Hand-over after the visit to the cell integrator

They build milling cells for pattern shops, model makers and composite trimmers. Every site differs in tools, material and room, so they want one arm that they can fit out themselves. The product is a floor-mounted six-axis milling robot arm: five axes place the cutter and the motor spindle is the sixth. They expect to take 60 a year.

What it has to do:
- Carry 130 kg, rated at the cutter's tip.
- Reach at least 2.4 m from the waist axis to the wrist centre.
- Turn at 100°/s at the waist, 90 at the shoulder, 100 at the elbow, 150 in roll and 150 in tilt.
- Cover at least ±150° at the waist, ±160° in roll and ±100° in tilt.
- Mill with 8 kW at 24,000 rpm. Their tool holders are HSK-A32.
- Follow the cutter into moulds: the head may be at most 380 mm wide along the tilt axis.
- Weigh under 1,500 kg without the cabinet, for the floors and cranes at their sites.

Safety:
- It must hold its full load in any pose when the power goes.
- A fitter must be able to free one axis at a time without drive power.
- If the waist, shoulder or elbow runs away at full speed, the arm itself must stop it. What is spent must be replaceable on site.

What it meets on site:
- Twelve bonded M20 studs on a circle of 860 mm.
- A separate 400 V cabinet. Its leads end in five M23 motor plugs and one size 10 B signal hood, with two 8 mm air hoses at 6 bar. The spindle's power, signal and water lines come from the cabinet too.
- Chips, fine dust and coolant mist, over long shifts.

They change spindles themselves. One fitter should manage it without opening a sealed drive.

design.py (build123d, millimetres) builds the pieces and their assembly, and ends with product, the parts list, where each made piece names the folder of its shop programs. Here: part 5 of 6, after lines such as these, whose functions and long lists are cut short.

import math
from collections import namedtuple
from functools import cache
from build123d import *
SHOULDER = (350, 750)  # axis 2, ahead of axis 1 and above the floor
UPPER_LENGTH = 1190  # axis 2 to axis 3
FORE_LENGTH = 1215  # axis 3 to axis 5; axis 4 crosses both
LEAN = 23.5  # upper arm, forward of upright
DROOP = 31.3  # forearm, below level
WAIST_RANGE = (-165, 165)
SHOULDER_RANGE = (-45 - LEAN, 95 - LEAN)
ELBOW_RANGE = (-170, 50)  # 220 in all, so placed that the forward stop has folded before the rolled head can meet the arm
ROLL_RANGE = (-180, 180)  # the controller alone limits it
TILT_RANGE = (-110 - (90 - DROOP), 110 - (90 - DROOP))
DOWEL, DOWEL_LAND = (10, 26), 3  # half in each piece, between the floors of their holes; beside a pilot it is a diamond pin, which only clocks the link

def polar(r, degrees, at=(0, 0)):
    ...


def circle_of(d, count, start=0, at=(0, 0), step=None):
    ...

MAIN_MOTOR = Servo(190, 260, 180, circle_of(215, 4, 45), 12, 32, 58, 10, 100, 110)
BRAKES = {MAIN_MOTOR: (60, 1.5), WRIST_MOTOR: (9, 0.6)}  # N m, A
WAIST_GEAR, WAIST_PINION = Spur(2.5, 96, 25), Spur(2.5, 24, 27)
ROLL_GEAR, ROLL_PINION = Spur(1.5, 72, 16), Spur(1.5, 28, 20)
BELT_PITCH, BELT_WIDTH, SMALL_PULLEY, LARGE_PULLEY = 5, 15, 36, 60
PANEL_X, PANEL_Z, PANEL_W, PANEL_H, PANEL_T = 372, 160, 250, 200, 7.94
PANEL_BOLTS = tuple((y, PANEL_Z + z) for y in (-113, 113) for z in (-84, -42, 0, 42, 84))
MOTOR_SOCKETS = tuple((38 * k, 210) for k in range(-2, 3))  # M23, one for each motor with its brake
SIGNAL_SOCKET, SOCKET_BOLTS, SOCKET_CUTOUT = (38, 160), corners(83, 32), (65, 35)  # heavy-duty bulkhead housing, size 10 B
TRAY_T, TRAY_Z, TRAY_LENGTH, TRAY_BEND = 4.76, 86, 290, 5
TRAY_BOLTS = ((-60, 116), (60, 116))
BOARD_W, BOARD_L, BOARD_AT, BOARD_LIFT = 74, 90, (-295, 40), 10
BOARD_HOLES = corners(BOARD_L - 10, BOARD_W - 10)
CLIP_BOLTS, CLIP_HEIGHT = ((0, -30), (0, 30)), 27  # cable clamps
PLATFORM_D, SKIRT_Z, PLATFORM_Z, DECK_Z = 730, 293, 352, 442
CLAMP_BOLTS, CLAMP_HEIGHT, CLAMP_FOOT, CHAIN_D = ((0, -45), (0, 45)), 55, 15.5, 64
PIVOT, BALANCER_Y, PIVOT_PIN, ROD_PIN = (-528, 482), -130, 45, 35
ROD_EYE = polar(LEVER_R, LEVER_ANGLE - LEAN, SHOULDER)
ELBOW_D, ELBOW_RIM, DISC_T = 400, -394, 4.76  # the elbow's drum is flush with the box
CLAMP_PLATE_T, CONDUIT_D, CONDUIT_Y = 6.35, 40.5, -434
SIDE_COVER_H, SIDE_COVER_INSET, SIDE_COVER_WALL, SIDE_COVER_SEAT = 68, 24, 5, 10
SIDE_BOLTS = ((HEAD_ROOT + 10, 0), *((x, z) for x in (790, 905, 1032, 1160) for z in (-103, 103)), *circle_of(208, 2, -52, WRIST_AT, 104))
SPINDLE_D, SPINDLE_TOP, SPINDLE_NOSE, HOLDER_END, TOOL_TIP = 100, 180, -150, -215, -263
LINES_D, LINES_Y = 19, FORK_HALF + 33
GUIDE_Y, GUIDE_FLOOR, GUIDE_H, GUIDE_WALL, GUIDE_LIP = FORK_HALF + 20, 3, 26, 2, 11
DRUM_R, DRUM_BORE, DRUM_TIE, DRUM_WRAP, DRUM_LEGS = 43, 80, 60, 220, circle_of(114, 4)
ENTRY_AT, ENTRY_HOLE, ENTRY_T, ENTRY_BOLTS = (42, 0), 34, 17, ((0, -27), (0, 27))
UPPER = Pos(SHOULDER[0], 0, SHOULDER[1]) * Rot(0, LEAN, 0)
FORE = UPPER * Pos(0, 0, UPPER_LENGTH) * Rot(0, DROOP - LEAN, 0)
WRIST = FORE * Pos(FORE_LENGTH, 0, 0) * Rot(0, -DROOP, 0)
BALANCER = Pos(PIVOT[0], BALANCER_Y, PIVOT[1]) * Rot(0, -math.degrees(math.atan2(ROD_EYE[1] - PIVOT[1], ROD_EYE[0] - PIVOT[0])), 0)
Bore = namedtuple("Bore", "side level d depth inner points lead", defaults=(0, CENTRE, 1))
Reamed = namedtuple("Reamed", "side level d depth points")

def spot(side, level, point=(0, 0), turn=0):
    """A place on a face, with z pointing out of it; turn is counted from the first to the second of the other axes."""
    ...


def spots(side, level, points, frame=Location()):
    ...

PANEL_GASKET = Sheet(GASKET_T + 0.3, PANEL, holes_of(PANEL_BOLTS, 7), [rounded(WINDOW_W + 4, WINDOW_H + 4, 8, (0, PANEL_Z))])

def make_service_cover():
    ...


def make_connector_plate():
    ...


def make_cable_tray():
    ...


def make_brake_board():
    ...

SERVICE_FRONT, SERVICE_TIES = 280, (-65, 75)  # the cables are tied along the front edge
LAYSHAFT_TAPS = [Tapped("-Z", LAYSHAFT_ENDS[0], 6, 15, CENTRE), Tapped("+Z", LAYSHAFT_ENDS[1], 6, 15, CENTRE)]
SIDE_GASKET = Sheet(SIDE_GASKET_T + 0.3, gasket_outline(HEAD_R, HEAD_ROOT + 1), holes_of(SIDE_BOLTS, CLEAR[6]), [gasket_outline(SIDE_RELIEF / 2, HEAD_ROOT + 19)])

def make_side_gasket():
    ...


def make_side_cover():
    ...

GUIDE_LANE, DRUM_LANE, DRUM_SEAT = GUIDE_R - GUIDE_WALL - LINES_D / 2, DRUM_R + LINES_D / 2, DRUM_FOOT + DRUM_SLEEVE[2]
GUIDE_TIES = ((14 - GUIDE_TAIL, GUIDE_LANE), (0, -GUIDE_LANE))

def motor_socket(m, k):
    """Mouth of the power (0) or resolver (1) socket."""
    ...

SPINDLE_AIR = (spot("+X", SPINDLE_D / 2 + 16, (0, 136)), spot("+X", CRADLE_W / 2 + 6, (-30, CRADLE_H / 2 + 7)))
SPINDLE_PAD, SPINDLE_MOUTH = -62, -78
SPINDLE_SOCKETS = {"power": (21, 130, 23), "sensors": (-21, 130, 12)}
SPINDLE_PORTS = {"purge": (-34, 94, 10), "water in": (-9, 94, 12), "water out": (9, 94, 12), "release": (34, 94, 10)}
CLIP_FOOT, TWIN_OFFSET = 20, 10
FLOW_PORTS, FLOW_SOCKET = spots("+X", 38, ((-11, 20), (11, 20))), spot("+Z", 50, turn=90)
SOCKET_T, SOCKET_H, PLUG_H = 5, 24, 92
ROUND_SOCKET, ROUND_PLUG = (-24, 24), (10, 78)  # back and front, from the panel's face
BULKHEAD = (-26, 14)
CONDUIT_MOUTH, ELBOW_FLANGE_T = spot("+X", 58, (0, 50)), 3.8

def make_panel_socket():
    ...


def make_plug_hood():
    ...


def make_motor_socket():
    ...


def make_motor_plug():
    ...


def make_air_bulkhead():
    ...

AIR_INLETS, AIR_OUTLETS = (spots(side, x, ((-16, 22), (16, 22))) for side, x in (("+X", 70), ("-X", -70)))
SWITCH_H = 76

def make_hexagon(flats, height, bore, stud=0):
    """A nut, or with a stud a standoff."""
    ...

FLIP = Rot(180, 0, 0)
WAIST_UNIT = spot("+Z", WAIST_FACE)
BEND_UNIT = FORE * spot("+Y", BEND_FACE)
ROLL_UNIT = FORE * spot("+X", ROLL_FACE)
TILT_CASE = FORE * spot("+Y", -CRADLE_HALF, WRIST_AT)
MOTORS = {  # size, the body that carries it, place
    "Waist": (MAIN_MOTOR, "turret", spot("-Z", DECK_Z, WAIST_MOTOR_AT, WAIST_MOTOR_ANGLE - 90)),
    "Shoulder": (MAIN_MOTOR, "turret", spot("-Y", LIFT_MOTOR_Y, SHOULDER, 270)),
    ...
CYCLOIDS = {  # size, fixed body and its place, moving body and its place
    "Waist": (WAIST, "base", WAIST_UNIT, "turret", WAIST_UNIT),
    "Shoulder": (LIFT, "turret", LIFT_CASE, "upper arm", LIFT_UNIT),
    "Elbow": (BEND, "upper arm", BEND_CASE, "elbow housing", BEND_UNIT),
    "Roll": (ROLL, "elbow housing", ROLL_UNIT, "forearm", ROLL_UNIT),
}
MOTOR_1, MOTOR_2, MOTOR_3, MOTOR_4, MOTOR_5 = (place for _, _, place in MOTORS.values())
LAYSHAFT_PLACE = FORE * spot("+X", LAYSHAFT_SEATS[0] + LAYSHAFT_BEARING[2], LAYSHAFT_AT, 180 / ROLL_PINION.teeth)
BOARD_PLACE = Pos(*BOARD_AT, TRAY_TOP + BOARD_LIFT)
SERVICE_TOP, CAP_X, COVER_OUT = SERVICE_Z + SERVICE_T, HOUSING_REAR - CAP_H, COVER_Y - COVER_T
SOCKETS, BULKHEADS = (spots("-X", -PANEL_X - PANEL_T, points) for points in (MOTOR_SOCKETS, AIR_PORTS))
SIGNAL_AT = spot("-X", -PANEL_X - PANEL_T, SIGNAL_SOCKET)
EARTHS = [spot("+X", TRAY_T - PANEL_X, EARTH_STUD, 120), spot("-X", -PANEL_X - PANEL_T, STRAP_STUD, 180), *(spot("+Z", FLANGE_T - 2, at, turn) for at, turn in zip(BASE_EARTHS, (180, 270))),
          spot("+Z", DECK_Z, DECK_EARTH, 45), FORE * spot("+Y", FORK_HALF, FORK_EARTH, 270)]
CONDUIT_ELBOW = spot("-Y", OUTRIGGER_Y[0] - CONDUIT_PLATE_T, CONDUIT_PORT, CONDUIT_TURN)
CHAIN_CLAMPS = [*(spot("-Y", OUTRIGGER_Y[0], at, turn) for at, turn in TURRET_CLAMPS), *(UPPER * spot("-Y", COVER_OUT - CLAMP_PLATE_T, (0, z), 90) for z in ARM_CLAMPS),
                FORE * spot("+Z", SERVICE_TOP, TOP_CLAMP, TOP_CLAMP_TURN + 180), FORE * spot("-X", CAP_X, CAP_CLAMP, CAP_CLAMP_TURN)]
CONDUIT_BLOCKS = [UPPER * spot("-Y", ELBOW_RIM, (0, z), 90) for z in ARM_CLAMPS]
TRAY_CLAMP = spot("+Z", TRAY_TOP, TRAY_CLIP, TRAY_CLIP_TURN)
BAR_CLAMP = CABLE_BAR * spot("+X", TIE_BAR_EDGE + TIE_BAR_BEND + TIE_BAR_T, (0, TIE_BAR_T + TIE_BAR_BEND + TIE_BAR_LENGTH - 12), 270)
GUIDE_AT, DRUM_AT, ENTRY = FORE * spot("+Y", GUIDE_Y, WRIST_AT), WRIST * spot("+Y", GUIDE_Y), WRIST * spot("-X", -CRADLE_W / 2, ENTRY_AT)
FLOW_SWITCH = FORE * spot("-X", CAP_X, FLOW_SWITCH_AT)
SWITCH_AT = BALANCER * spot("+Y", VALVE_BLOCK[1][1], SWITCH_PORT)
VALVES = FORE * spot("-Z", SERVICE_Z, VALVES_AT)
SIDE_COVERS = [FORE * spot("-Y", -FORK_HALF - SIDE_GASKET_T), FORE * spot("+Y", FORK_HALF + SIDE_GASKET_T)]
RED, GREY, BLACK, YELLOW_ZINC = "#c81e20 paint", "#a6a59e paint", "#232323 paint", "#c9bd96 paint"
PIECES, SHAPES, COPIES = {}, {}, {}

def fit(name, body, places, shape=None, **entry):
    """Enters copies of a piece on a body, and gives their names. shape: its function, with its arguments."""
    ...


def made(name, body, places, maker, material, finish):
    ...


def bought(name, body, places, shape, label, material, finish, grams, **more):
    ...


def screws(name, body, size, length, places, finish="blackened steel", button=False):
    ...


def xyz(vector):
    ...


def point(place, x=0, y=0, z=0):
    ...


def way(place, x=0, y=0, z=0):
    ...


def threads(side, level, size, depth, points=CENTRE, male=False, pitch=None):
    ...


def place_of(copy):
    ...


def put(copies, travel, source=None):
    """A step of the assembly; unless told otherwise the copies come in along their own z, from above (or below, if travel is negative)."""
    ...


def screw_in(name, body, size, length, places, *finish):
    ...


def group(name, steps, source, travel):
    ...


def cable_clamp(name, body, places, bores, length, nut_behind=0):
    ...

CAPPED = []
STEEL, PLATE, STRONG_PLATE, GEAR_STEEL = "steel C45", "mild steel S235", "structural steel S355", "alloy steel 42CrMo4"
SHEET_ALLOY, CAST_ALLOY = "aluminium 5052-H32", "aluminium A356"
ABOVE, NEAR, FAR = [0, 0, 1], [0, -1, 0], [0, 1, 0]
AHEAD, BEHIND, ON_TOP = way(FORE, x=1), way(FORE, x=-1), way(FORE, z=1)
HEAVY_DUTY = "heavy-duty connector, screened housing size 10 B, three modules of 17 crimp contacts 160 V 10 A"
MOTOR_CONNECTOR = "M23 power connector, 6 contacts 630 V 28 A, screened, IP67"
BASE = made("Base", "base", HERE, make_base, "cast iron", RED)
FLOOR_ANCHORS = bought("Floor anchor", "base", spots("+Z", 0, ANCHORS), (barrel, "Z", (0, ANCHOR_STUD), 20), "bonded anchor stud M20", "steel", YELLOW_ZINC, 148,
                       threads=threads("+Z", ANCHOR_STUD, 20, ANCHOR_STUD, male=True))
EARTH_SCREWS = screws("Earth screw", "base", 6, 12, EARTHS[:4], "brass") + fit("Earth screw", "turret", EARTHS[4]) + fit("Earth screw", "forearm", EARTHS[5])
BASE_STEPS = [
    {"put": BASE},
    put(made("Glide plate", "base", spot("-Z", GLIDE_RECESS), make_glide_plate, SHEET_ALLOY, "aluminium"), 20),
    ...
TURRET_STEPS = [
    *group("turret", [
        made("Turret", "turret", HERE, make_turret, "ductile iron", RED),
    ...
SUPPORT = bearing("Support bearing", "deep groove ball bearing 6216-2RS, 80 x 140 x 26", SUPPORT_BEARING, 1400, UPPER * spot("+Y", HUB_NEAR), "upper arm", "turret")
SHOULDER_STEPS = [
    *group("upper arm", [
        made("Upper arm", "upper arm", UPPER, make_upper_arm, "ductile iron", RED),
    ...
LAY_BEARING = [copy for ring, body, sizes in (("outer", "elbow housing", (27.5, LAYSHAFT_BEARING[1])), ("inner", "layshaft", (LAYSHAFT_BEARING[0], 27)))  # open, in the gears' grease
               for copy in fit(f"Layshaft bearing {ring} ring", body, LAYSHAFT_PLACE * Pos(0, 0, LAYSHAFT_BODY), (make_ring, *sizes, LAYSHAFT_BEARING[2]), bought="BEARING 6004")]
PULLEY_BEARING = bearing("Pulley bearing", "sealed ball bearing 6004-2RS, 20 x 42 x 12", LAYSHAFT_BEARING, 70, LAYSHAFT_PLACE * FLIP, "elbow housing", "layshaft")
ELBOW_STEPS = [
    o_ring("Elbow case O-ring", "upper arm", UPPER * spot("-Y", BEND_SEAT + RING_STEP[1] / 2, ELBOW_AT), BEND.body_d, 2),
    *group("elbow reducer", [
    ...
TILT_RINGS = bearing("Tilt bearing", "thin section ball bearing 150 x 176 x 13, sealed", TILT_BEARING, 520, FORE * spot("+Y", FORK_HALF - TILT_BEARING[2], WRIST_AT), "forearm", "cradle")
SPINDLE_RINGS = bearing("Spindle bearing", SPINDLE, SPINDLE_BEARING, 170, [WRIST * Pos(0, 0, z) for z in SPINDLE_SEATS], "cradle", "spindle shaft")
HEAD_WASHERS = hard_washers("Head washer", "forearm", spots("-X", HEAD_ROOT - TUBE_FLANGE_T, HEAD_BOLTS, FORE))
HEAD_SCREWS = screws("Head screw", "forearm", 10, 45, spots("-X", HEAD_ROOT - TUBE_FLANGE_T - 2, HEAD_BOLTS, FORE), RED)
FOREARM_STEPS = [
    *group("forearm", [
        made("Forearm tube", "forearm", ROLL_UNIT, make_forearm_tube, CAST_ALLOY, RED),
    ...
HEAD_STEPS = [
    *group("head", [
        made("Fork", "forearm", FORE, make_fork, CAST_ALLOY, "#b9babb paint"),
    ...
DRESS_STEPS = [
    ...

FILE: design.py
    put(fit("Chain clamp", "elbow housing", CHAIN_CLAMPS[5]), 20),
    screw_in("Cap clamp screw", "elbow housing", 8, 25, spots("+Z", CLAMP_FOOT, CLAMP_BOLTS, CHAIN_CLAMPS[5]), "zinc steel"),
]
# The arm's cables hang out of the rear window by their loose turn. The panel is wired and its clamp closed outside the base, then it is slid in,
# and the loose turn is laid through the service window.
PANEL_STEPS = [
    *group("connector panel", [
        made("Connector plate", "base", spot("+X", -PANEL_X - PANEL_T), make_connector_plate, PLATE, RED),
        put(made("Cable tray", "base", Pos(0, 0, TRAY_Z), make_cable_tray, PLATE, "zinc steel"), 20, [1, 0, 0]),
        screw_in("Tray screw, thread lock", "base", 6, 12, spots("+X", TRAY_T - PANEL_X, TRAY_BOLTS)),
        put(EARTH_SCREWS[:1], 14),
        put(bought("Motor socket", "base", SOCKETS, make_motor_socket, MOTOR_CONNECTOR + ", panel receptacle", "brass", "bright steel", 90,
                   threads=threads("+Z", 0, 20, -ROUND_SOCKET[0], male=True, pitch=1.5) + threads("+Z", ROUND_SOCKET[1], 23, 18, male=True, pitch=1)), 30),
        put(bought("Air bulkhead", "base", BULKHEADS, make_air_bulkhead, "push-in bulkhead union M16x1.5 for 8 mm hose, 10 bar", "brass", "brass", 35,
                   threads=threads("+Z", 0, 16, -BULKHEAD[0], male=True, pitch=1.5)), 30),
        put(bought("Panel socket", "base", SIGNAL_AT, make_panel_socket, HEAVY_DUTY + ", bulkhead housing", "aluminium", BLACK, 150), 20),
        screw_in("Base socket screw", "base", 4, 12, spots("+Z", SOCKET_T, SOCKET_BOLTS, SIGNAL_AT), "zinc steel"),
        put(bought("Board standoff", "base", spots("+Z", -BOARD_LIFT, BOARD_HOLES, BOARD_PLACE), (make_hexagon, 5.5, BOARD_LIFT, 3, 6), "hexagon standoff M3 x 10, male and female", "brass", "brass", 2,
                   threads=threads("+Z", BOARD_LIFT, 3, 7) + threads("+Z", 0, 3, 6, male=True)), 10),
        put(made("Brake board", "base", BOARD_PLACE, make_brake_board, "FR4", "green plastic"), 10),
        screw_in("Board screw", "base", 3, 8, spots("+Z", 1.6, BOARD_HOLES, BOARD_PLACE)),
        *cable_clamp("Tray clamp", "base", [TRAY_CLAMP], [35], 30, TRAY_T),
    ], [-1, 0, 0], 320),
    screw_in("Connector plate screw", "base", 6, 20, spots("-X", -PANEL_X - PANEL_T, PANEL_BOLTS), "zinc steel"),
    put(EARTH_SCREWS[1:2], 14),
    put(EARTH_SCREWS[2:4], 14),
]
COVER_STEPS = [
    put(bought("Motor plug", "base", SOCKETS, make_motor_plug, MOTOR_CONNECTOR + ", cable plug", "brass", "brass", 150,
               threads=threads("+Z", ROUND_SOCKET[1], 23, ROUND_SOCKET[1] - ROUND_PLUG[0], pitch=1)), 30),
    put(bought("Supply plug", "base", SIGNAL_AT, make_plug_hood, HEAVY_DUTY + ", hood with top entry", "PA6-GF30", "black plastic", 190), 30),
    put(made("Side gasket", "forearm", SIDE_COVERS[0] * Pos(0, 0, -SIDE_GASKET.t), make_side_gasket, "rubber NBR", "black rubber"), 70),
    put(made("Side cover", "forearm", SIDE_COVERS[0], make_side_cover, CAST_ALLOY, GREY), 70),
    put(screws("Near cover screw", "forearm", 6, 20, spots("+Z", SIDE_COVER_SEAT, SIDE_BOLTS, SIDE_COVERS[0])), 90),
    put(fit("Side gasket", "forearm", SIDE_COVERS[1] * Pos(0, 0, -SIDE_GASKET.t)), 70),
    put(fit("Side cover", "forearm", SIDE_COVERS[1]), 70),
    put(screws("Far cover screw", "forearm", 6, 20, spots("+Z", SIDE_COVER_SEAT, SIDE_BOLTS, SIDE_COVERS[1])), 90),
    put(fit("Panel gasket", "base", spot("+X", PANEL_X - PANEL_GASKET.t)), 10),
    put(made("Service cover", "base", spot("+X", PANEL_X), make_service_cover, PLATE, RED), 20),
    screw_in("Service cover screw", "base", 6, 20, spots("+X", PANEL_X + PANEL_T, PANEL_BOLTS), "zinc steel"),
]
PIECES["Layshaft"]["threads"] = [t for f in LAYSHAFT_TAPS for t in threads(*f[:5])]

# ================================================================ wiring
# The controller stands in a cabinet of its own. Its stop button and safety relays drop the amplifiers' contactor and the brake supply.
#   400 V, 11 A   amplifiers 1 to 3 -> each its own motor socket -> 4 x 2.5 -> waist, shoulder and elbow motors
#   400 V, 4.5 A  amplifiers 4 and 5 -> each its own motor socket -> 4 x 0.75 -> roll and tilt motors
#   24 V, 1.5 A   each amplifier's brake output -> its motor socket -> its own fuse on the brake board -> 2 x 0.5 -> the motor's power plug
#                 Without drive power, a battery release box on one motor socket frees that axis alone.
#                 Every power plug has U, V and W on 1, 2 and 6, the brake on 4 and 5, and earth on its leading contact, the third.
#   7 V, 10 kHz   resolver and winding sensor inputs of the amplifiers -> signal socket -> 8 x 0.14, screened pairs -> the motor's resolver plug; screens end on the housings
#   24 V, 50 mA   stop circuit -> signal socket -> 3 x 0.25 -> the balancer's pressure switch
#   400 V, 15 A   spindle inverter -> four jacketed single cables of 2.5, the phases screened from the cabinet to the shell of the spindle's power plug
#   5 V           the inverter's encoder, clamp and winding sensor inputs -> 10 x 0.14, screened pairs -> the spindle's signal plug; it trips at 120 C
#   24 V, 50 mA   the inverter's enable -> 3 x 0.25 in the chain -> the flow switch
#   earth         cabinet -> 10 mm2 -> base casting -> strap -> connector plate -> 4 mm2 -> turret; cabinet -> 2.5 mm2 in the chain -> fork; each motor's own core also earths the link that carries it
#   6 bar air     two valves in the cabinet -> each its own hose, bulkhead union, hose, regulator and hose -> the spindle's labyrinth; its tool release
#   water         cooler -> a hose in the chain -> spindle -> hose -> flow switch -> a second hose in the chain, back
AXES = {1: "Waist", 2: "Shoulder", 3: "Elbow", 4: "Roll", 5: "Tilt"}
PHASES = (("U", "1", "brown"), ("V", "2", "black"), ("W", "6", "grey"), ("PE", "3", "green-yellow"))
BRAKE_PINS = ("4", "5")
SWITCH_PINS = (1, 4, 3)  # M12 of IEC 60947-5-2: supply, normally open output, 0 V
COLOURS = ("white", "brown", "green", "yellow", "grey", "pink", "blue", "red", "black", "violet")


def power_cable(name, start, end, mm2, amps):
    return {"kind": f"4x{mm2} screened robot cable", "from": start, "to": end,
            "cores": [["PE" if net == "PE" else f"{net}{name}", pin, pin, colour, 0 if net == "PE" else amps] for net, pin, colour in PHASES]}


def signal_cable(nets, start, end, first, mm2=0.14, pins=range(1, 13)):
    """first: the number of its first pin at the start. pins: those at the end."""
    return {"kind": f"{len(nets)}x{mm2} screened robot cable", "from": start, "to": end,
            "cores": [[net, str(first + k), str(pins[k]), COLOURS[k], 0.05] for k, net in enumerate(nets)]}


def axis_cables(n):
    """Power, brake and resolver cables of one axis, each in one length from the base to the motor."""
    m = MOTORS[AXES[n]][0]
    return [power_cable(n, f"p{n}", f"m{n}", *((2.5, 11) if m is MAIN_MOTOR else (0.75, 4.5))),
            {"kind": "2x0.5 robot cable", "from": "brakes", "to": f"m{n}",
             "cores": [[f"BRAKE{n}", str(n), BRAKE_PINS[0], "white", BRAKES[m][1]], ["GND", str(n + 5), BRAKE_PINS[1], "brown", BRAKES[m][1]]]},
            signal_cable([f"{net}{n}{pole}" for net in ("REF", "SIN", "COS", "TEMP") for pole in "+-"], "signal", f"r{n}", 8 * n - 7)]


def brake_feed(n):
    amps = BRAKES[MOTORS[AXES[n]][0]][1]
    return [[f"OUT{n}", f"p{n}.{BRAKE_PINS[0]}", f"feed.{n + 5}", "0.5 mm2 red 600 V", amps], ["GND", f"p{n}.{BRAKE_PINS[1]}", f"feed.{n}", "0.5 mm2 blue 600 V", amps]]


def hose(start, end, d):
    return {"kind": "blue PU hose", "d": d, "from": start, "to": end}


def end_at(copy, place, by, **more):
    return {"on": copy, "by": by, "at": point(place), "out": way(place, z=1), "row": way(place, x=1), **more}


def motor_plugs(n, **more):
    m, _, place = MOTORS[AXES[n]]
    size = "M23" if m is MAIN_MOTOR else "M17"
    return {f"{kind}{n}": end_at(f"{AXES[n]} motor case-1", place * motor_socket(m, k), f"{size} {pins}", **more) for k, (kind, pins) in enumerate((("m", 6), ("r", 12)))}


def clamped(copy, height=CLIP_HEIGHT):
    return {"by": copy, "at": point(place_of(copy), z=height), "along": way(place_of(copy), x=1)}


def sealed(copy):
    return {"by": copy, "at": point(place_of(copy), z=3), "along": way(place_of(copy), z=1)}


def on_bar(side):
    return {**clamped("Bar clamp-1"), "at": point(BAR_CLAMP, 0, side * TWIN_OFFSET, CLIP_HEIGHT)}


def fore(*points):
    return [point(FORE, *p) for p in points]


def earth_at(k):
    return {"on": f"Earth screw-{k}", "by": "ring M6", "at": point(EARTHS[k - 1]), "out": way(EARTHS[k - 1], x=1), "row": way(EARTHS[k - 1], z=1)}


def tied(copy, frame, at, turn):
    """On the cable guide or its drum."""
    place = frame * spot("+Z", LINES_Y - GUIDE_Y, at, turn)
    return {"tie": copy, "at": point(place), "along": way(place, x=1)}


def in_guide(*points):
    return [point(GUIDE_AT, *p, LINES_Y - GUIDE_Y) for p in points]


def in_cradle(*points):
    """(radius, angle from ahead, y) about axis 5."""
    return [point(WRIST * spot("+Y", y, polar(r, angle))) for r, angle, y in points]


def on_spindle(at, by, **more):
    return end_at("Spindle housing-1", WRIST * spot("-X", SPINDLE_MOUTH, at[:2]), by, after="Spindle screw, thread lock-1", **more)


ARM_HARNESS = {
    "name": "Arm", "after": "Cap clamp screw-1",
    "ends": {
        **{f"p{n}": end_at(f"Motor socket-{n}", SOCKETS[n - 1] * spot("-Z", ROUND_SOCKET[0]), "M23 6", drawn=f"Motor socket-{n}", keyed="coded inserts", fitted_in_place=True) for n in AXES},
        "signal": end_at("Panel socket-1", SIGNAL_AT * FLIP, "heavy-duty", drawn="Panel socket-1", amps=10, fitted_in_place=True),
        **{f"inlet{k}": end_at(f"Air bulkhead-{k}", place * spot("-Z", BULKHEAD[0]), "fitting") for k, place in enumerate(BULKHEADS, 1)},
        "earth": earth_at(1), "turret": earth_at(5),
        "feed": {"board": "Brake board-1", "ref": "J1"},
        "brakes": {"board": "Brake board-1", "ref": "J2"},
        "switch": end_at("Pressure switch-1", SWITCH_AT * Pos(0, 0, SWITCH_H), "M12 4", exit=[1, 0, 0]),
        **{f"air{k}": end_at("Air regulators-1", VALVES * inlet, "fitting") for k, inlet in enumerate(AIR_INLETS, 1)},
        **motor_plugs(1, exit=[0.7, -0.7, 0]), **motor_plugs(2), **motor_plugs(3), **motor_plugs(4), **motor_plugs(5),
    },
    "holds": {"tray": clamped("Tray clamp-1"), "transit": {**sealed("Cable transit-1"), "at": [0, 0, DECK_Z - 8]}, "mast": clamped("Mast clamp-1"),
              "deck": clamped("Deck clamp-1"), "rear": clamped("Switch cable clamp-1"),
              "cheek": sealed("Shoulder gland-1"), "y2": {"at": [400, 580, 420], "along": [-0.2, 0.7, 0.7]},
              "elbow": {"by": "Conduit elbow-1", "at": point(CONDUIT_ELBOW * CONDUIT_MOUTH), "along": way(CONDUIT_ELBOW, x=1)},
              "block": clamped("Conduit block-1", ELBOW_RIM - CONDUIT_Y), **{f"service{k}": clamped(f"Service clamp-{k}") for k in (1, 2)},
              **{f"edge{k}": {"tie": "Service plate-1", "at": point(FORE, SERVICE_FRONT + 14, y, SERVICE_TOP), "along": FAR} for k, y in enumerate(SERVICE_TIES, 1)},
              "outlet": clamped("Conduit clamp-1"), "gland": sealed("Tilt gland-1"), "bar": on_bar(1),
              "y3": {"at": point(FORE, -255, 285, 95), "along": way(FORE, -0.6, 0.6, -0.5)}, "y4": {"at": point(FORE, -415, 215, -190), "along": way(FORE, -0.3, 0, -1)}},
    "runs": [
        *([f"p{n}", 275, [-250, 0.7 * y, 178], "tray"] for n, (y, _) in enumerate(MOTOR_SOCKETS, 1)),
        {"via": ["signal", 280, "tray"], "cover": "ties"}, {"via": ["brakes", 205, "tray"], "cover": "ties"}, {"via": ["feed", 250, "tray"], "cover": "ties"},
        ["inlet1", 272, "tray"], ["inlet2", 272, "tray"], ["earth", 280, "tray"],
        # a loose turn under axis 1 spreads its twist over 1.2 m
        ["tray", 1170, [-20, -100, 105], [95, -125, 85], [175, -40, 65], [150, 85, 55], [55, 130, 50], [-20, 85, 70], [-12, 20, 120], [0, 0, 200], "transit", 154, "mast"],
        ["mast", 300, [55, 50, 680], [70, 130, 650], "m1"], ["mast", 290, [50, 50, 690], [60, 130, 690], "r1"],
        ["mast", 370, [55, 35, 650], [100, 85, 570], [105, 110, 470], "turret"],
        ["mast", 340, [0, -25, 650], [-35, -45, 580], [-50, -55, 490], "rear", 440, [-300, -30, 500], "switch"],
        ["mast", 460, [45, 60, 665], [60, 130, 590], [52, 190, 485], "cheek", 560, [100, 430, 410], [230, 480, 340], [350, 505, 335], "y2", 185, "m2"], ["y2", 210, "r2"],
        {"via": ["mast", 490, [-35, -15, 670], [-100, -35, 590], [-60, -45, 490], "deck", 370, [150, -175, 455], point(CONDUIT_ELBOW, -16, 0, -20), "elbow"], "cover": "ties"},
        {"via": ["elbow", 661, [275, -366, 620], [410, -422, 895], "block", 1138, point(CONDUIT_BLOCKS[1], z=ELBOW_RIM - CONDUIT_Y), *fore((65, CONDUIT_Y, -20)), "outlet"],
         "cover": "conduit 30"},
        {"via": ["outlet", 465, *fore((355, -370, 85), (320, -200, 150)), "edge1", 141, "edge2"], "cover": "white ties"},
        ["edge2", 280, *fore((335, 245, 148)), "air1"], ["edge2", 235, *fore((325, 215, 148)), "air2"],
        {"via": ["edge2", 180, "service1", 99, "service2"], "cover": "braid"},
        ["service2", 400, "y3", 170, "m3"], ["y3", 190, "r3"],
        ["service2", 700, *fore((-130, 200, 115), (-330, 205, 0)), "y4", 180, "m4"], ["y4", 185, "r4"],
        ["service2", 700, *fore((-130, 190, 120), (-330, 180, 50), (-410, 140, -5)), "gland", 1014, *fore((0, 28, 62), (140, 14, 9), (310, 12, 8)), "bar", 110, "m5"], ["bar", 135, "r5"],
    ],
    "wires": [*(wire for n in AXES for wire in brake_feed(n)), ["PE", "earth.1", "turret.1", "4 mm2 green-yellow flex"]],
    "cables": [*(cable for n in AXES for cable in axis_cables(n)), signal_cable(["+24V", "OIL_OK", "0V"], "signal", "switch", 41, 0.25, SWITCH_PINS),
               hose("inlet1", "air1", 8), hose("inlet2", "air2", 8)],
}
SPINDLE_POWER = [{"kind": "1x2.5 robot cable" if core[0] == "PE" else "1x2.5 screened robot cable", "from": "cabinet", "to": "power", "cores": [core]}
                 for core in power_cable("S", "cabinet", "power", 2.5, 15)["cores"]]
ROLLING_R, ROLLING_AT = (GUIDE_LANE + DRUM_LANE) / 2, (-91, (DRUM_LANE - GUIDE_LANE) / 2)  # the U in the guide
SPINDLE_HARNESS = {
    "name": "Spindle", "after": "Cap clamp screw-1",
    "ends": {"cabinet": {"by": "open", "at": [-600, -520, 75], "out": [-0.1, 0.6, 0.8], "body": "turret"},  # cut off where it meets the floor, on which 2.3 m more trail as the waist turns
             **{f"air{k}": end_at("Air regulators-1", VALVES * outlet, "fitting") for k, outlet in enumerate(AIR_OUTLETS, 1)},
             **{name: end_at("Flow switch-1", FLOW_SWITCH * at, "fitting") for name, at in zip(("flow in", "flow out"), FLOW_PORTS)},
             "flow": end_at("Flow switch-1", FLOW_SWITCH * FLOW_SOCKET, "M12 4", exit=FAR), "fork": earth_at(6),
             **{name: on_spindle(SPINDLE_SOCKETS[name], plug, exit=[0, 0, -1], fitted_in_place=True) for name, plug in (("power", "M23 6"), ("sensors", "M12 12"))},
             **{name: on_spindle(at, "fitting") for name, at in SPINDLE_PORTS.items()}},
    "holds": {**{f"c{k}": clamped(f"Chain clamp-{k}", CLAMP_HEIGHT) for k in range(1, 7)}, "gland": sealed("Spindle gland-1"), "bar": on_bar(-1),
              "pair": {"at": point(VALVES, -170, 0, 26), "along": BEHIND}, "window": {"at": point(FORE, 915, 116, -70), "along": way(FORE, 1, 0.4, -0.1)},
              "tail": tied("Cable guide-1", GUIDE_AT, GUIDE_TIES[0], 0), "guide": tied("Cable guide-1", GUIDE_AT, GUIDE_TIES[1], 180),
              "drum": tied("Cable drum-1", DRUM_AT, polar(DRUM_LANE, DRUM_TIE), DRUM_TIE - 90), "entry": {**sealed("Cable entry-1"), "at": point(ENTRY, z=ENTRY_T / 2)}},
    "runs": [
        {"via": ["cabinet", 470, "c1", 531, "c2",
                 830, [190, -415, 585], [315, -485, 740], [410, -525, 920], "c3", 611, "c4",
                 900, *fore((40, -540, -100), (135, -550, 110), (135, -480, 210), (75, -330, 258)), "c5",
                 698, *fore((-140, -128, 205), (-205, -182, 80), (-270, -198, -45), (-345, -140, -112)), "c6"],
         "cover": "conduit 48"},
        {"via": ["c6", 250, *fore((-392, 62, 15), (-405, 48, 68)), "gland"], "cover": "braid"},
        ["air1", 103, "pair"], ["air2", 103, "pair"],
        {"via": ["pair", 660, *fore((-150, 235, 110), (-340, 170, 70), (-420, 75, 75)), "gland"], "cover": "sleeve"},
        ["gland", 1011, *fore((0, -4, 60), (140, -9, 6), (310, -7, -7)), "bar"],
        ["c6", 210, *fore((-372, 48, -5), (-350, 20, 29)), "flow out"], ["gland", 225, *fore((-385, 20, 95), (-385, 25, 55), (-345, -5, 51)), "flow in"],
        ["c6", 255, *fore((-385, 48, -8), (-400, 25, 42)), "flow"],
        {"via": ["bar", 355, *fore((765, 0, -58), (820, 25, -72), (865, 85, -70)), "window", 110, "tail"], "cover": "ties"}, ["window", 105, "fork"],
        {"via": ["tail", round(math.pi * GUIDE_LANE - GUIDE_TIES[0][0]), *in_guide(*circle_of(2 * GUIDE_LANE, 4, 90, step=-45)), "guide"], "cover": "ties"},
        ["guide", 442, *in_guide(*circle_of(2 * ROLLING_R, 5, -90, ROLLING_AT, -45), (-10, DRUM_LANE)), "drum"],
        {"via": ["drum", 246, *in_cradle((46, -2, 133), (34, 53, 127), (29, 100, 107), (27, 128, 84), (35, 170, 54)), "entry"], "cover": "ties"},
        ["entry", 145, "power"], ["entry", 170, "sensors"], ["entry", 160, "purge"], ["entry", 145, "water in"], ["entry", 145, "water out"], ["entry", 125, "release"],
    ],
    "cables": [*SPINDLE_POWER, {"kind": "1x2.5 robot cable", "from": "cabinet", "to": "fork", "cores": [["PE", "4", "1", "green-yellow", 0]]},
               signal_cable(["+5V", "0V", "A+", "A-", "B+", "B-", "CLAMPED", "RELEASED", "TEMP+", "TEMP-"], "cabinet", "sensors", 7),
               signal_cable(["+24V", "FLOW_OK", "0V"], "cabinet", "flow", 17, 0.25, SWITCH_PINS),
               hose("cabinet", "water in", 6), hose("water out", "flow in", 6), hose("flow out", "cabinet", 6), hose("air1", "purge", 4), hose("air2", "release", 4)],
}
SEALING_AIR = {
    "name": "Sealing air",
    "ends": {name: end_at("Spindle housing-1", WRIST * fitting, "fitting") for name, fitting in zip(("cap", "flange"), SPINDLE_AIR)},
    "runs": [["cap", 345, point(WRIST, 160, 0, 160), point(WRIST, 212, -12, 125), point(WRIST, 175, -25, 72), "flange"]],
    "cables": [hose("cap", "flange", 6)],
}


def floor_lead(name, end, kind, d, x, y):
    """The first stretch of a lead from the cabinet, and where on the floor it is cut off."""
    start = Vector(end["at"])
    bend = Vector(x + 10, start.Y - 70, 0.7 * start.Z)
    return {"name": name, "ends": {"plug": end, "cabinet": {"by": "open", "at": [x, y, d / 2 + 8], "out": FAR}},
            "runs": [["plug", round(1.12 * (bend - start).length + math.dist(bend, (x, y, 0))), xyz(bend), "cabinet"]],
            "cables": [{"kind": kind, "d": d, "from": "plug", "to": "cabinet"}]}


HARNESSES = [
    ARM_HARNESS, SPINDLE_HARNESS, SEALING_AIR,
    {"name": "Earth strap", "ends": {"plate": earth_at(2), "base": earth_at(4)}, "runs": [["plate", 130, [-405, 35, 60], "base"]], "wires": [["PE", "plate.1", "base.1", "6 mm2 green-yellow flex"]]},
    *(floor_lead(f"Motor lead {n}", end_at(f"Motor socket-{n}", place * Pos(0, 0, ROUND_PLUG[1]), "M23 6", drawn=f"Motor plug-{n}", keyed="coded inserts"), "grey motor cable", 13, -530 - 20 * n, -400)
      for n, place in enumerate(SOCKETS, 1)),
    floor_lead("Signal lead", end_at("Panel socket-1", SIGNAL_AT * Pos(0, 0, PLUG_H), "heavy-duty", drawn="Supply plug-1", amps=10), "grey resolver cable", 16, -660, -400),
    *(floor_lead(f"{use} hose", end_at(f"Air bulkhead-{k}", BULKHEADS[k - 1] * Pos(0, 0, BULKHEAD[1]), "fitting"), "blue PU hose", 8, -450 - 25 * k, -750)
      for k, use in enumerate(("Sealing air", "Tool release"), 1)),
    {"name": "Earth lead", "ends": {"base": earth_at(3), "cabinet": {"by": "open", "at": [-690, 60, 12], "out": [0.9, 0.4, 0]}}, "runs": [["base", 295, "cabinet"]],
     "wires": [["PE", "base.1", "cabinet.1", "10 mm2 green-yellow flex"]]},
]


# ================================================================ assembly
def placed(name):
    maker, *sizes = SHAPES[name]
    piece = built(maker, *sizes)
    return [place * piece for _, place in COPIES[name]]


@cache
def built(maker, *sizes):
    return maker(*sizes)


def hinge(name, on, moves, place, axis, limits=None):
    return {"name": name, "type": "hinge", "on": on, "moves": moves, "at": point(place), "axis": axis, **({"range": list(limits)} if limits else {})}


def geared(follows, drive, ratio, follower, driver, **more):
    return {"follows": follows, "drive": drive, "ratio": ratio, "between": [follower + "-1", driver + "-1"], **more}


def servo(axis, rated, peak, speed):
    return {"joint": axis.lower(), "by": [f"{axis} motor stator-1", f"{axis} motor rotor-1"], "rated": rated, "peak": peak, "speed": speed, "brake": True}


def on_wall(f):
    return point(spot(f.side, f.level, f.points[0]), f.d / 2, 0, min(f.depth / 2, 16) - f.depth)


def seats(cuts, *sizes, in_line=(), far=()):
    """Bores for pilots, seals and pins are H7; those of bearings, which are drawn tight, JS7.
    From the first size, the bores in_line lie within 0.05 of their place, and those far from it within 0.085."""
    zones = {**dict.fromkeys(in_line, {"position": 0.1}), **dict.fromkeys(far, {"position": 0.17})}
    bores = [f for f in cuts if isinstance(f, Bore) and round(f.d) in sizes or isinstance(f, Reamed) and f.d == DOWEL[0]]
    return {"general": "ISO 2768-mK", "datums": [next(on_wall(f) for f in bores if round(f.d) == sizes[0])], "features": [
        {"at": on_wall(f), "size": "H7" if f.d == round(f.d) else "JS7", "ra": 1.6, **zones.get(round(f.d), {})} for f in bores]}


def journals(*features):
    """(radius, z, half its band, Ra) of each turned or ground seat, which is drawn at the middle of its band."""
    return {"general": "ISO 2768-mK", "features": [{"at": [0, r, z], "size": [-band, band], "ra": ra} for r, z, band, ra in features]}


def cutter_at(x, y, z):
    """Joint values that move the cutter so far from where it stands, and keep it plumb."""
    wrist = WRIST.position + Vector(x, y, z)
    out, up = math.hypot(wrist.X, wrist.Y) - SHOULDER[0], wrist.Z - SHOULDER[1]
    reach, bearing_angle = math.hypot(out, up), math.degrees(math.atan2(out, up))
    at_shoulder = math.degrees(math.acos((UPPER_LENGTH**2 + reach**2 - FORE_LENGTH**2) / (2 * UPPER_LENGTH * reach)))
    at_wrist = math.degrees(math.acos((FORE_LENGTH**2 + reach**2 - UPPER_LENGTH**2) / (2 * FORE_LENGTH * reach)))
    lean, droop = bearing_angle - at_shoulder - LEAN, bearing_angle + at_wrist - 90 - DROOP
    return {"waist": round(math.degrees(math.atan2(wrist.Y, wrist.X)), 1), "shoulder": round(lean, 1), "elbow": round(droop - lean, 1), "roll": 0, "tilt": round(-droop, 1)}


if __name__ == "__main__":
    assembly = Compound(children=[
        *placed("Base"),  # Base
        *placed("Floor anchor"),  # Floor anchor
        *placed("Earth screw"),  # Earth screw
        *placed("Glide plate"),  # Glide plate
        *placed("Glide plate screw, thread lock"),  # Glide plate screw, thread lock
        *placed("Anchor washer"),  # Anchor washer
        *placed("Anchor nut"),  # Anchor nut
        *placed("Stop pin"),  # Stop pin
        *placed("Waist buffer"),  # Waist buffer
        *placed("Sealing cap"),  # Sealing cap
        *placed("Waist drain plug"),  # Waist drain plug
        *placed("Waist sleeve seal"),  # Waist sleeve seal
        *placed("Waist case O-ring"),  # Waist case O-ring
        *placed("Panel gasket"),  # Panel gasket
        *placed("Waist reducer case"),  # Waist reducer case
        *placed("Waist reducer carrier"),  # Waist reducer carrier
        *placed("Waist reducer input"),  # Waist reducer input
        *placed("Waist main bearing"),  # Waist main bearing
        *placed("Waist output shaft seal"),  # Waist output shaft seal
        *placed("Waist case screw"),  # Waist case screw
        *placed("Waist dowel"),  # Waist dowel
        *placed("Waist gear"),  # Waist gear
        *placed("Waist gear screw, thread lock"),  # Waist gear screw, thread lock
        *placed("Turret"),  # Turret
        *placed("Waist O-ring"),  # Waist O-ring
        *placed("Turret screw"),  # Turret screw
        *placed("Drum plug"),  # Drum plug
        *placed("Waist grease plug"),  # Waist grease plug
        *placed("Stop hatch"),  # Stop hatch
        *placed("Stop hatch screw"),  # Stop hatch screw
        *placed("Waist motor O-ring"),  # Waist motor O-ring
        *placed("Waist sleeve"),  # Waist sleeve
        *placed("Cable transit"),  # Cable transit
        *placed("Waist motor case"),  # Waist motor case
        *placed("Waist motor stator"),  # Waist motor stator
        *placed("Waist motor rotor"),  # Waist motor rotor
        *placed("Waist motor brake"),  # Waist motor brake
        *placed("Waist motor resolver"),  # Waist motor resolver
        *placed("Waist pinion"),  # Waist pinion
        *placed("Waist pinion washer"),  # Waist pinion washer
        *placed("Waist pinion screw, thread lock"),  # Waist pinion screw, thread lock
        *placed("Waist motor screw"),  # Waist motor screw
        *placed("Cable mast"),  # Cable mast
        *placed("Mast clamp"),  # Mast clamp
        *placed("Mast clamp screw"),  # Mast clamp screw
        *placed("Mast clamp nut"),  # Mast clamp nut
        *placed("Mast screw, thread lock"),  # Mast screw, thread lock
        *placed("Deck clamp"),  # Deck clamp
        *placed("Deck clamp screw"),  # Deck clamp screw
        *placed("Switch cable clamp"),  # Switch cable clamp
        *placed("Switch cable clamp screw"),  # Switch cable clamp screw
        *placed("Shoulder gland"),  # Shoulder gland
        *placed("Shoulder gland nut"),  # Shoulder gland nut
        *placed("Shoulder crush cup"),  # Shoulder crush cup
        *placed("Shoulder stop screw, thread lock"),  # Shoulder stop screw, thread lock
        *placed("Shoulder buffer"),  # Shoulder buffer
        *placed("Conduit plate"),  # Conduit plate
        *placed("Conduit plate screw"),  # Conduit plate screw
        *placed("Conduit elbow"),  # Conduit elbow
        *placed("Conduit elbow screw"),  # Conduit elbow screw
        *placed("Rating plate"),  # Rating plate
        *placed("Rating plate screw"),  # Rating plate screw
        *placed("Blanking plug"),  # Blanking plug
        *placed("Support bearing outer ring"),  # Support bearing outer ring
        *placed("Support bearing inner ring"),  # Support bearing inner ring
        *placed("Upper arm"),  # Upper arm
        *placed("Hub inner O-ring"),  # Hub inner O-ring
        *placed("Hub outer O-ring"),  # Hub outer O-ring
        *placed("Elbow fill plug"),  # Elbow fill plug
        *placed("Elbow drain plug"),  # Elbow drain plug
        *placed("Shoulder case O-ring"),  # Shoulder case O-ring
        *placed("Shoulder reducer case"),  # Shoulder reducer case
        *placed("Shoulder reducer carrier"),  # Shoulder reducer carrier
        *placed("Shoulder reducer input"),  # Shoulder reducer input
        *placed("Shoulder main bearing"),  # Shoulder main bearing
        *placed("Shoulder output shaft seal"),  # Shoulder output shaft seal
        *placed("Shoulder dowel"),  # Shoulder dowel
        *placed("Shoulder case screw"),  # Shoulder case screw
        *placed("Shoulder carrier screw"),  # Shoulder carrier screw
        *placed("Oldham flange"),  # Oldham flange
        *placed("Oldham flange screw, thread lock"),  # Oldham flange screw, thread lock
        *placed("Oldham slider"),  # Oldham slider
        *placed("Shoulder trunnion"),  # Shoulder trunnion
        *placed("Trunnion screw"),  # Trunnion screw
        *placed("Drum cover"),  # Drum cover
        *placed("Drum O-ring"),  # Drum O-ring
        *placed("Grease plug"),  # Grease plug
        *placed("Drum cover screw"),  # Drum cover screw
        *placed("Shoulder motor O-ring"),  # Shoulder motor O-ring
        *placed("Shoulder motor case"),  # Shoulder motor case
        *placed("Shoulder motor stator"),  # Shoulder motor stator
        *placed("Shoulder motor rotor"),  # Shoulder motor rotor
        *placed("Shoulder motor brake"),  # Shoulder motor brake
        *placed("Shoulder motor resolver"),  # Shoulder motor resolver
        *placed("Oldham hub"),  # Oldham hub
        *placed("Oldham hub set screw, thread lock"),  # Oldham hub set screw, thread lock
        *placed("Shoulder motor screw"),  # Shoulder motor screw
        *placed("Balancer barrel"),  # Balancer barrel
        *placed("Balancer rod"),  # Balancer rod
        *placed("Oil block"),  # Oil block
        *placed("Pipe union"),  # Pipe union
        *placed("Fill valve"),  # Fill valve
        *placed("Pressure switch"),  # Pressure switch
        *placed("Oil pipe"),  # Oil pipe
        *placed("Accumulator bracket"),  # Accumulator bracket
        *placed("Oil block screw"),  # Oil block screw
        *placed("Pivot pin"),  # Pivot pin
        *placed("Pivot cap"),  # Pivot cap
        *placed("Pivot screw, thread lock"),  # Pivot screw, thread lock
        *placed("Rod pin"),  # Rod pin
        *placed("Keeper plate"),  # Keeper plate
        *placed("Keeper screw, thread lock"),  # Keeper screw, thread lock
        *placed("Accumulator elbow"),  # Accumulator elbow
        *placed("Accumulator"),  # Accumulator
        *placed("Accumulator clamp"),  # Accumulator clamp
        *placed("Accumulator stay"),  # Accumulator stay
        *placed("Stay screw, thread lock"),  # Stay screw, thread lock
        *placed("Layshaft bearing outer ring"),  # Layshaft bearing outer ring
        *placed("Layshaft bearing inner ring"),  # Layshaft bearing inner ring
        *placed("Pulley bearing outer ring"),  # Pulley bearing outer ring
        *placed("Pulley bearing inner ring"),  # Pulley bearing inner ring
        *placed("Elbow case O-ring"),  # Elbow case O-ring
        *placed("Elbow reducer case"),  # Elbow reducer case
        *placed("Elbow reducer carrier"),  # Elbow reducer carrier
        *placed("Elbow reducer input"),  # Elbow reducer input
        *placed("Elbow main bearing"),  # Elbow main bearing
        *placed("Elbow output shaft seal"),  # Elbow output shaft seal
        *placed("Elbow dowel"),  # Elbow dowel
        *placed("Elbow case screw"),  # Elbow case screw
        *placed("Elbow housing"),  # Elbow housing
        *placed("Elbow input seal"),  # Elbow input seal
        *placed("Elbow O-ring"),  # Elbow O-ring
        *placed("Elbow crush cup"),  # Elbow crush cup
        *placed("Elbow stop screw, thread lock"),  # Elbow stop screw, thread lock
        *placed("Elbow buffer"),  # Elbow buffer
        *placed("Elbow carrier screw"),  # Elbow carrier screw
        *placed("Roll fill plug"),  # Roll fill plug
        *placed("Roll drain plug"),  # Roll drain plug
        *placed("Roll vent plug"),  # Roll vent plug
        *placed("Roll sleeve seal"),  # Roll sleeve seal
        *placed("Layshaft seal"),  # Layshaft seal
        *placed("Elbow disc O-ring"),  # Elbow disc O-ring
        *placed("Elbow disc"),  # Elbow disc
        *placed("Elbow disc screw, thread lock"),  # Elbow disc screw, thread lock
        *placed("Elbow drive shaft"),  # Elbow drive shaft
        *placed("Drive shaft key"),  # Drive shaft key
        *placed("Drive shaft hub"),  # Drive shaft hub
        *placed("Drive shaft hub set screw, thread lock"),  # Drive shaft hub set screw, thread lock
        *placed("Coupling spider"),  # Coupling spider
        *placed("Elbow motor case"),  # Elbow motor case
        *placed("Elbow motor stator"),  # Elbow motor stator
        *placed("Elbow motor rotor"),  # Elbow motor rotor
        *placed("Elbow motor brake"),  # Elbow motor brake
        *placed("Elbow motor resolver"),  # Elbow motor resolver
        *placed("Elbow motor hub"),  # Elbow motor hub
        *placed("Elbow motor hub set screw, thread lock"),  # Elbow motor hub set screw, thread lock
        *placed("Elbow motor screw"),  # Elbow motor screw
        *placed("Layshaft"),  # Layshaft
        *placed("Pinion key"),  # Pinion key
        *placed("Roll pinion"),  # Roll pinion
        *placed("Roll pinion washer"),  # Roll pinion washer
        *placed("Roll pinion screw, thread lock"),  # Roll pinion screw, thread lock
        *placed("Pulley key"),  # Pulley key
        *placed("Layshaft pulley"),  # Layshaft pulley
        *placed("Layshaft pulley washer"),  # Layshaft pulley washer
        *placed("Layshaft pulley screw, thread lock"),  # Layshaft pulley screw, thread lock
        *placed("Roll motor case"),  # Roll motor case
        *placed("Roll motor stator"),  # Roll motor stator
        *placed("Roll motor rotor"),  # Roll motor rotor
        *placed("Roll motor brake"),  # Roll motor brake
        *placed("Roll motor resolver"),  # Roll motor resolver
        *placed("Roll motor plate"),  # Roll motor plate
        *placed("Roll motor screw"),  # Roll motor screw
        *placed("Roll motor pulley"),  # Roll motor pulley
        *placed("Roll motor pulley washer"),  # Roll motor pulley washer
        *placed("Roll motor pulley screw, thread lock"),  # Roll motor pulley screw, thread lock
        *placed("Roll belt"),  # Roll belt
        *placed("Roll plate washer"),  # Roll plate washer
        *placed("Roll plate screw"),  # Roll plate screw
        *placed("Belt cover"),  # Belt cover
        *placed("Belt cover screw"),  # Belt cover screw
        *placed("Roll case O-ring"),  # Roll case O-ring
        *placed("Roll reducer case"),  # Roll reducer case
        *placed("Roll reducer carrier"),  # Roll reducer carrier
        *placed("Roll reducer input"),  # Roll reducer input
        *placed("Roll main bearing"),  # Roll main bearing
        *placed("Roll output shaft seal"),  # Roll output shaft seal
        *placed("Roll gear"),  # Roll gear
        *placed("Roll gear screw, thread lock"),  # Roll gear screw, thread lock
        *placed("Roll case screw"),  # Roll case screw
        *placed("Roll dowel"),  # Roll dowel
        *placed("Tilt bearing outer ring"),  # Tilt bearing outer ring
        *placed("Tilt bearing inner ring"),  # Tilt bearing inner ring
        *placed("Head washer"),  # Head washer
        *placed("Head screw"),  # Head screw
        *placed("Forearm tube"),  # Forearm tube
        *placed("Forearm O-ring"),  # Forearm O-ring
        *placed("Roll sleeve"),  # Roll sleeve
        *placed("Forearm washer"),  # Forearm washer
        *placed("Forearm screw"),  # Forearm screw
        *placed("Head dowel"),  # Head dowel
        *placed("Fork"),  # Fork
        *placed("Spindle cradle"),  # Spindle cradle
        *placed("Cradle seal"),  # Cradle seal
        *placed("Cradle port O-ring"),  # Cradle port O-ring
        *placed("Spindle O-ring"),  # Spindle O-ring
        *placed("Tilt reducer case"),  # Tilt reducer case
        *placed("Tilt flexspline"),  # Tilt flexspline
        *placed("Tilt wave generator"),  # Tilt wave generator
        *placed("Tilt input bearing"),  # Tilt input bearing
        *placed("Tilt pilot bearing"),  # Tilt pilot bearing
        *placed("Tilt input shaft seal"),  # Tilt input shaft seal
        *placed("Tilt dowel"),  # Tilt dowel
        *placed("Tilt case screw"),  # Tilt case screw
        *placed("Cradle screw"),  # Cradle screw
        *placed("Tilt trunnion"),  # Tilt trunnion
        *placed("Tilt stop ring"),  # Tilt stop ring
        *placed("Tilt trunnion screw"),  # Tilt trunnion screw
        *placed("Tilt stop"),  # Tilt stop
        *placed("Tilt stop screw"),  # Tilt stop screw
        *placed("Cable drum"),  # Cable drum
        *placed("Drum sleeve"),  # Drum sleeve
        *placed("Cable drum screw, thread lock"),  # Cable drum screw, thread lock
        *placed("Cable guide"),  # Cable guide
        *placed("Guide sleeve"),  # Guide sleeve
        *placed("Cable guide screw, thread lock"),  # Cable guide screw, thread lock
        *placed("Fork drain"),  # Fork drain
        *placed("Tilt pulley"),  # Tilt pulley
        *placed("Tilt pulley washer"),  # Tilt pulley washer
        *placed("Tilt pulley screw, thread lock"),  # Tilt pulley screw, thread lock
        *placed("Tilt motor case"),  # Tilt motor case
        *placed("Tilt motor stator"),  # Tilt motor stator
        *placed("Tilt motor rotor"),  # Tilt motor rotor
        *placed("Tilt motor brake"),  # Tilt motor brake
        *placed("Tilt motor resolver"),  # Tilt motor resolver
        *placed("Tilt motor plate"),  # Tilt motor plate
        *placed("Tilt motor screw"),  # Tilt motor screw
        *placed("Tilt motor pulley"),  # Tilt motor pulley
        *placed("Tilt motor pulley washer"),  # Tilt motor pulley washer
        *placed("Tilt motor pulley screw, thread lock"),  # Tilt motor pulley screw, thread lock
        *placed("Tilt belt"),  # Tilt belt
        *placed("Tilt plate washer"),  # Tilt plate washer
        *placed("Tilt plate screw"),  # Tilt plate screw
        *placed("Cable bar"),  # Cable bar
        *placed("Cable bar screw, thread lock"),  # Cable bar screw, thread lock
        *placed("Bar clamp"),  # Bar clamp
        *placed("Bar clamp screw"),  # Bar clamp screw
        *placed("Bar clamp nut"),  # Bar clamp nut
        *placed("Cable entry"),  # Cable entry
        *placed("Cable entry screw, thread lock"),  # Cable entry screw, thread lock
        *placed("Spindle housing"),  # Spindle housing
        *placed("Spindle shaft"),  # Spindle shaft
        *placed("Spindle bearing outer ring"),  # Spindle bearing outer ring
        *placed("Spindle bearing inner ring"),  # Spindle bearing inner ring
        *placed("Spindle screw, thread lock"),  # Spindle screw, thread lock
        *placed("Tool holder"),  # Tool holder
        *placed("End mill"),  # End mill
        *placed("Rear cap"),  # Rear cap
        *placed("Spindle gland"),  # Spindle gland
        *placed("Spindle gland nut"),  # Spindle gland nut
        *placed("Tilt gland"),  # Tilt gland
        *placed("Tilt gland nut"),  # Tilt gland nut
        *placed("Flow switch"),  # Flow switch
        *placed("Flow switch screw"),  # Flow switch screw
        *placed("Rear cap screw"),  # Rear cap screw
        *placed("Service plate"),  # Service plate
        *placed("Air regulators"),  # Air regulators
        *placed("Air regulator screw"),  # Air regulator screw
        *placed("Service clamp"),  # Service clamp
        *placed("Service clamp screw"),  # Service clamp screw
        *placed("Service plate screw, thread lock"),  # Service plate screw, thread lock
        *placed("Hood post"),  # Hood post
        *placed("Service hood"),  # Service hood
        *placed("Hood screw, thread lock"),  # Hood screw, thread lock
        *placed("Conduit bracket"),  # Conduit bracket
        *placed("Conduit bracket screw, thread lock"),  # Conduit bracket screw, thread lock
        *placed("Conduit clamp"),  # Conduit clamp
        *placed("Conduit clamp screw"),  # Conduit clamp screw
        *placed("Conduit clamp nut"),  # Conduit clamp nut
        *placed("Conduit block"),  # Conduit block
        *placed("Conduit guide"),  # Conduit guide
        *placed("Arm cover"),  # Arm cover
        *placed("Clamp plate"),  # Clamp plate
        *placed("Chain clamp"),  # Chain clamp
        *placed("Turret clamp screw"),  # Turret clamp screw
        *placed("Arm clamp screw, thread lock"),  # Arm clamp screw, thread lock
        *placed("Top clamp screw"),  # Top clamp screw
        *placed("Cap clamp screw"),  # Cap clamp screw
        *placed("Connector plate"),  # Connector plate
        *placed("Cable tray"),  # Cable tray
        *placed("Tray screw, thread lock"),  # Tray screw, thread lock
        *placed("Motor socket"),  # Motor socket
        *placed("Air bulkhead"),  # Air bulkhead
        *placed("Panel socket"),  # Panel socket
        *placed("Base socket screw"),  # Base socket screw
        *placed("Board standoff"),  # Board standoff
        *placed("Brake board"),  # Brake board
        *placed("Board screw"),  # Board screw
        *placed("Tray clamp"),  # Tray clamp
        *placed("Tray clamp screw"),  # Tray clamp screw
        *placed("Tray clamp nut"),  # Tray clamp nut
        *placed("Connector plate screw"),  # Connector plate screw
        *placed("Motor plug"),  # Motor plug
        *placed("Supply plug"),  # Supply plug
        *placed("Side gasket"),  # Side gasket
        *placed("Side cover"),  # Side cover
        *placed("Near cover screw"),  # Near cover screw
        *placed("Far cover screw"),  # Far cover screw
        *placed("Service cover"),  # Service cover
        *placed("Service cover screw"),  # Service cover screw
    ])

    bodies = {}
    for piece_name, copies in COPIES.items():
        for number, (body_name, _) in enumerate(copies, 1):
            bodies.setdefault(body_name, []).append(f"{piece_name}-{number}")

    product = {
        "name": "Reis RV130 HSC industrial milling robot arm",
        "yearly": 60,
        "pieces": PIECES,
        "bodies": bodies,
        "joins": [
            ["Waist sleeve-1", "Turret-1", "press"],
            ["Roll sleeve-1", "Forearm tube-1", "press"],
            ["Waist sleeve seal-1", "Base-1", "press"],
            ["Stop pin-1", "Base-1", "rests"],
            ["Waist buffer-1", "Stop pin-1", "press"],
            *([f"{axis} dowel-1", f"{axis} reducer carrier-1", "press"] for axis in CYCLOIDS),
            ["Head dowel-1", "Forearm tube-1", "press"],
            ["Tilt dowel-1", "Spindle cradle-1", "press"],
            *([f"{name} seal-1", "Elbow housing-1", "press"] for name in ("Elbow input", "Roll sleeve", "Layshaft")),
            *CAPPED,
            *([f"{axis} buffer-{k}", f"{axis} crush cup-{k}", "press"] for axis in ("Shoulder", "Elbow") for k in (1, 2)),
            ["Cable transit-1", "Waist sleeve-1", "press"],
            ["Cradle seal-1", "Spindle cradle-1", "press"],
            ["Support bearing outer ring-1", "Upper arm-1", "press"],
            ["Layshaft bearing outer ring-1", "Elbow housing-1", "press"],
            *([f"{name} bearing inner ring-1", "Layshaft-1", "press"] for name in ("Layshaft", "Pulley")),
            ["Tilt bearing outer ring-1", "Fork-1", "press"],
            ["Tilt bearing inner ring-1", "Tilt trunnion-1", "press"],
            ["Accumulator clamp-1", "Accumulator-1", "clamp"],
            *(["Oil pipe-1", fitting, "crimp"] for fitting in ("Pipe union-1", "Balancer barrel-1")),  # cutting rings under union nuts
            ["Tool holder-1", "Spindle shaft-1", "clamp"],  # drawn into its taper by the spindle's drawbar
            ["End mill-1", "Tool holder-1", "press"],  # shrunk in with heat
            ["Supply plug-1", "Panel socket-1", "snap"],  # held by locking levers
        ],
        "joints": [
            hinge("waist", "base", "turret", WAIST_UNIT, ABOVE, WAIST_RANGE),
            hinge("shoulder", "turret", "upper arm", UPPER, FAR, SHOULDER_RANGE),
            hinge("elbow", "upper arm", "elbow housing", BEND_UNIT, FAR, ELBOW_RANGE),
            hinge("roll", "elbow housing", "forearm", ROLL_UNIT, AHEAD, ROLL_RANGE),
            hinge("tilt", "forearm", "cradle", WRIST, FAR, TILT_RANGE),
            hinge("spindle", "cradle", "spindle shaft", WRIST, [0, 0, -1]),
            hinge("waist gear", "turret", "waist gear", WAIST_UNIT, ABOVE),
            hinge("waist rotor", "turret", "waist rotor", MOTOR_1, ABOVE),
            hinge("shoulder rotor", "turret", "shoulder rotor", MOTOR_2, FAR),
            hinge("elbow rotor", "elbow housing", "elbow rotor", MOTOR_3, FAR),
            hinge("roll gear", "elbow housing", "roll gear", ROLL_UNIT, AHEAD),
            hinge("layshaft", "elbow housing", "layshaft", LAYSHAFT_PLACE, AHEAD),
            hinge("roll rotor", "elbow housing", "roll rotor", MOTOR_4, AHEAD),
            hinge("tilt input", "forearm", "tilt input", TILT_CASE, FAR),
            hinge("tilt rotor", "forearm", "tilt rotor", MOTOR_5, FAR),
            hinge("balancer pivot", "turret", "balancer", BALANCER, FAR),
            {"name": "balancer stroke", "type": "slide", "on": "balancer", "moves": "balancer rod", "at": point(BALANCER, 500), "axis": way(BALANCER, 1)},
        ],
        "loops": [{"between": ["balancer rod", "upper arm"], "at": [ROD_EYE[0], BALANCER_Y, ROD_EYE[1]], "axis": FAR}],

        "couples": [
            geared("waist gear", "waist", 45 - 1, "Waist reducer input", "Waist reducer carrier", unit=True),  # the motor rides on the carrier
            geared("waist rotor", "waist gear", -WAIST_GEAR.teeth / WAIST_PINION.teeth, "Waist pinion", "Waist gear"),
            geared("shoulder rotor", "shoulder", 192, "Shoulder reducer input", "Shoulder reducer carrier", unit=True),
            geared("elbow rotor", "elbow", 171 - 1, "Elbow reducer input", "Elbow reducer carrier", unit=True),  # so does this one
            geared("roll gear", "roll", 36.75, "Roll reducer input", "Roll reducer carrier", unit=True),
            geared("layshaft", "roll gear", -ROLL_GEAR.teeth / ROLL_PINION.teeth, "Roll pinion", "Roll gear"),
            geared("roll rotor", "layshaft", LARGE_PULLEY / SMALL_PULLEY, "Roll motor pulley", "Layshaft pulley", belt="Roll belt-1"),
            geared("tilt input", "tilt", -100, "Tilt wave generator", "Tilt flexspline", unit=True),
            geared("tilt rotor", "tilt input", LARGE_PULLEY / SMALL_PULLEY, "Tilt motor pulley", "Tilt pulley", belt="Tilt belt-1"),
        ],
        "drives": [
            servo("Waist", 4000, 9000, 100),
            servo("Shoulder", 4500, 10000, 90),
            servo("Elbow", 3200, 7500, 100),
            servo("Roll", 900, 1800, 150),
            servo("Tilt", 466, 686, 150),
            {"joint": "spindle", "by": ["Spindle housing-1", "Spindle shaft-1"], "rated": 3.2, "peak": 4.5, "speed": 24000 * 6},
        ],
        "tools": [{"on": "End mill-1", "at": point(WRIST, z=TOOL_TIP), "payload_kg": 130}],
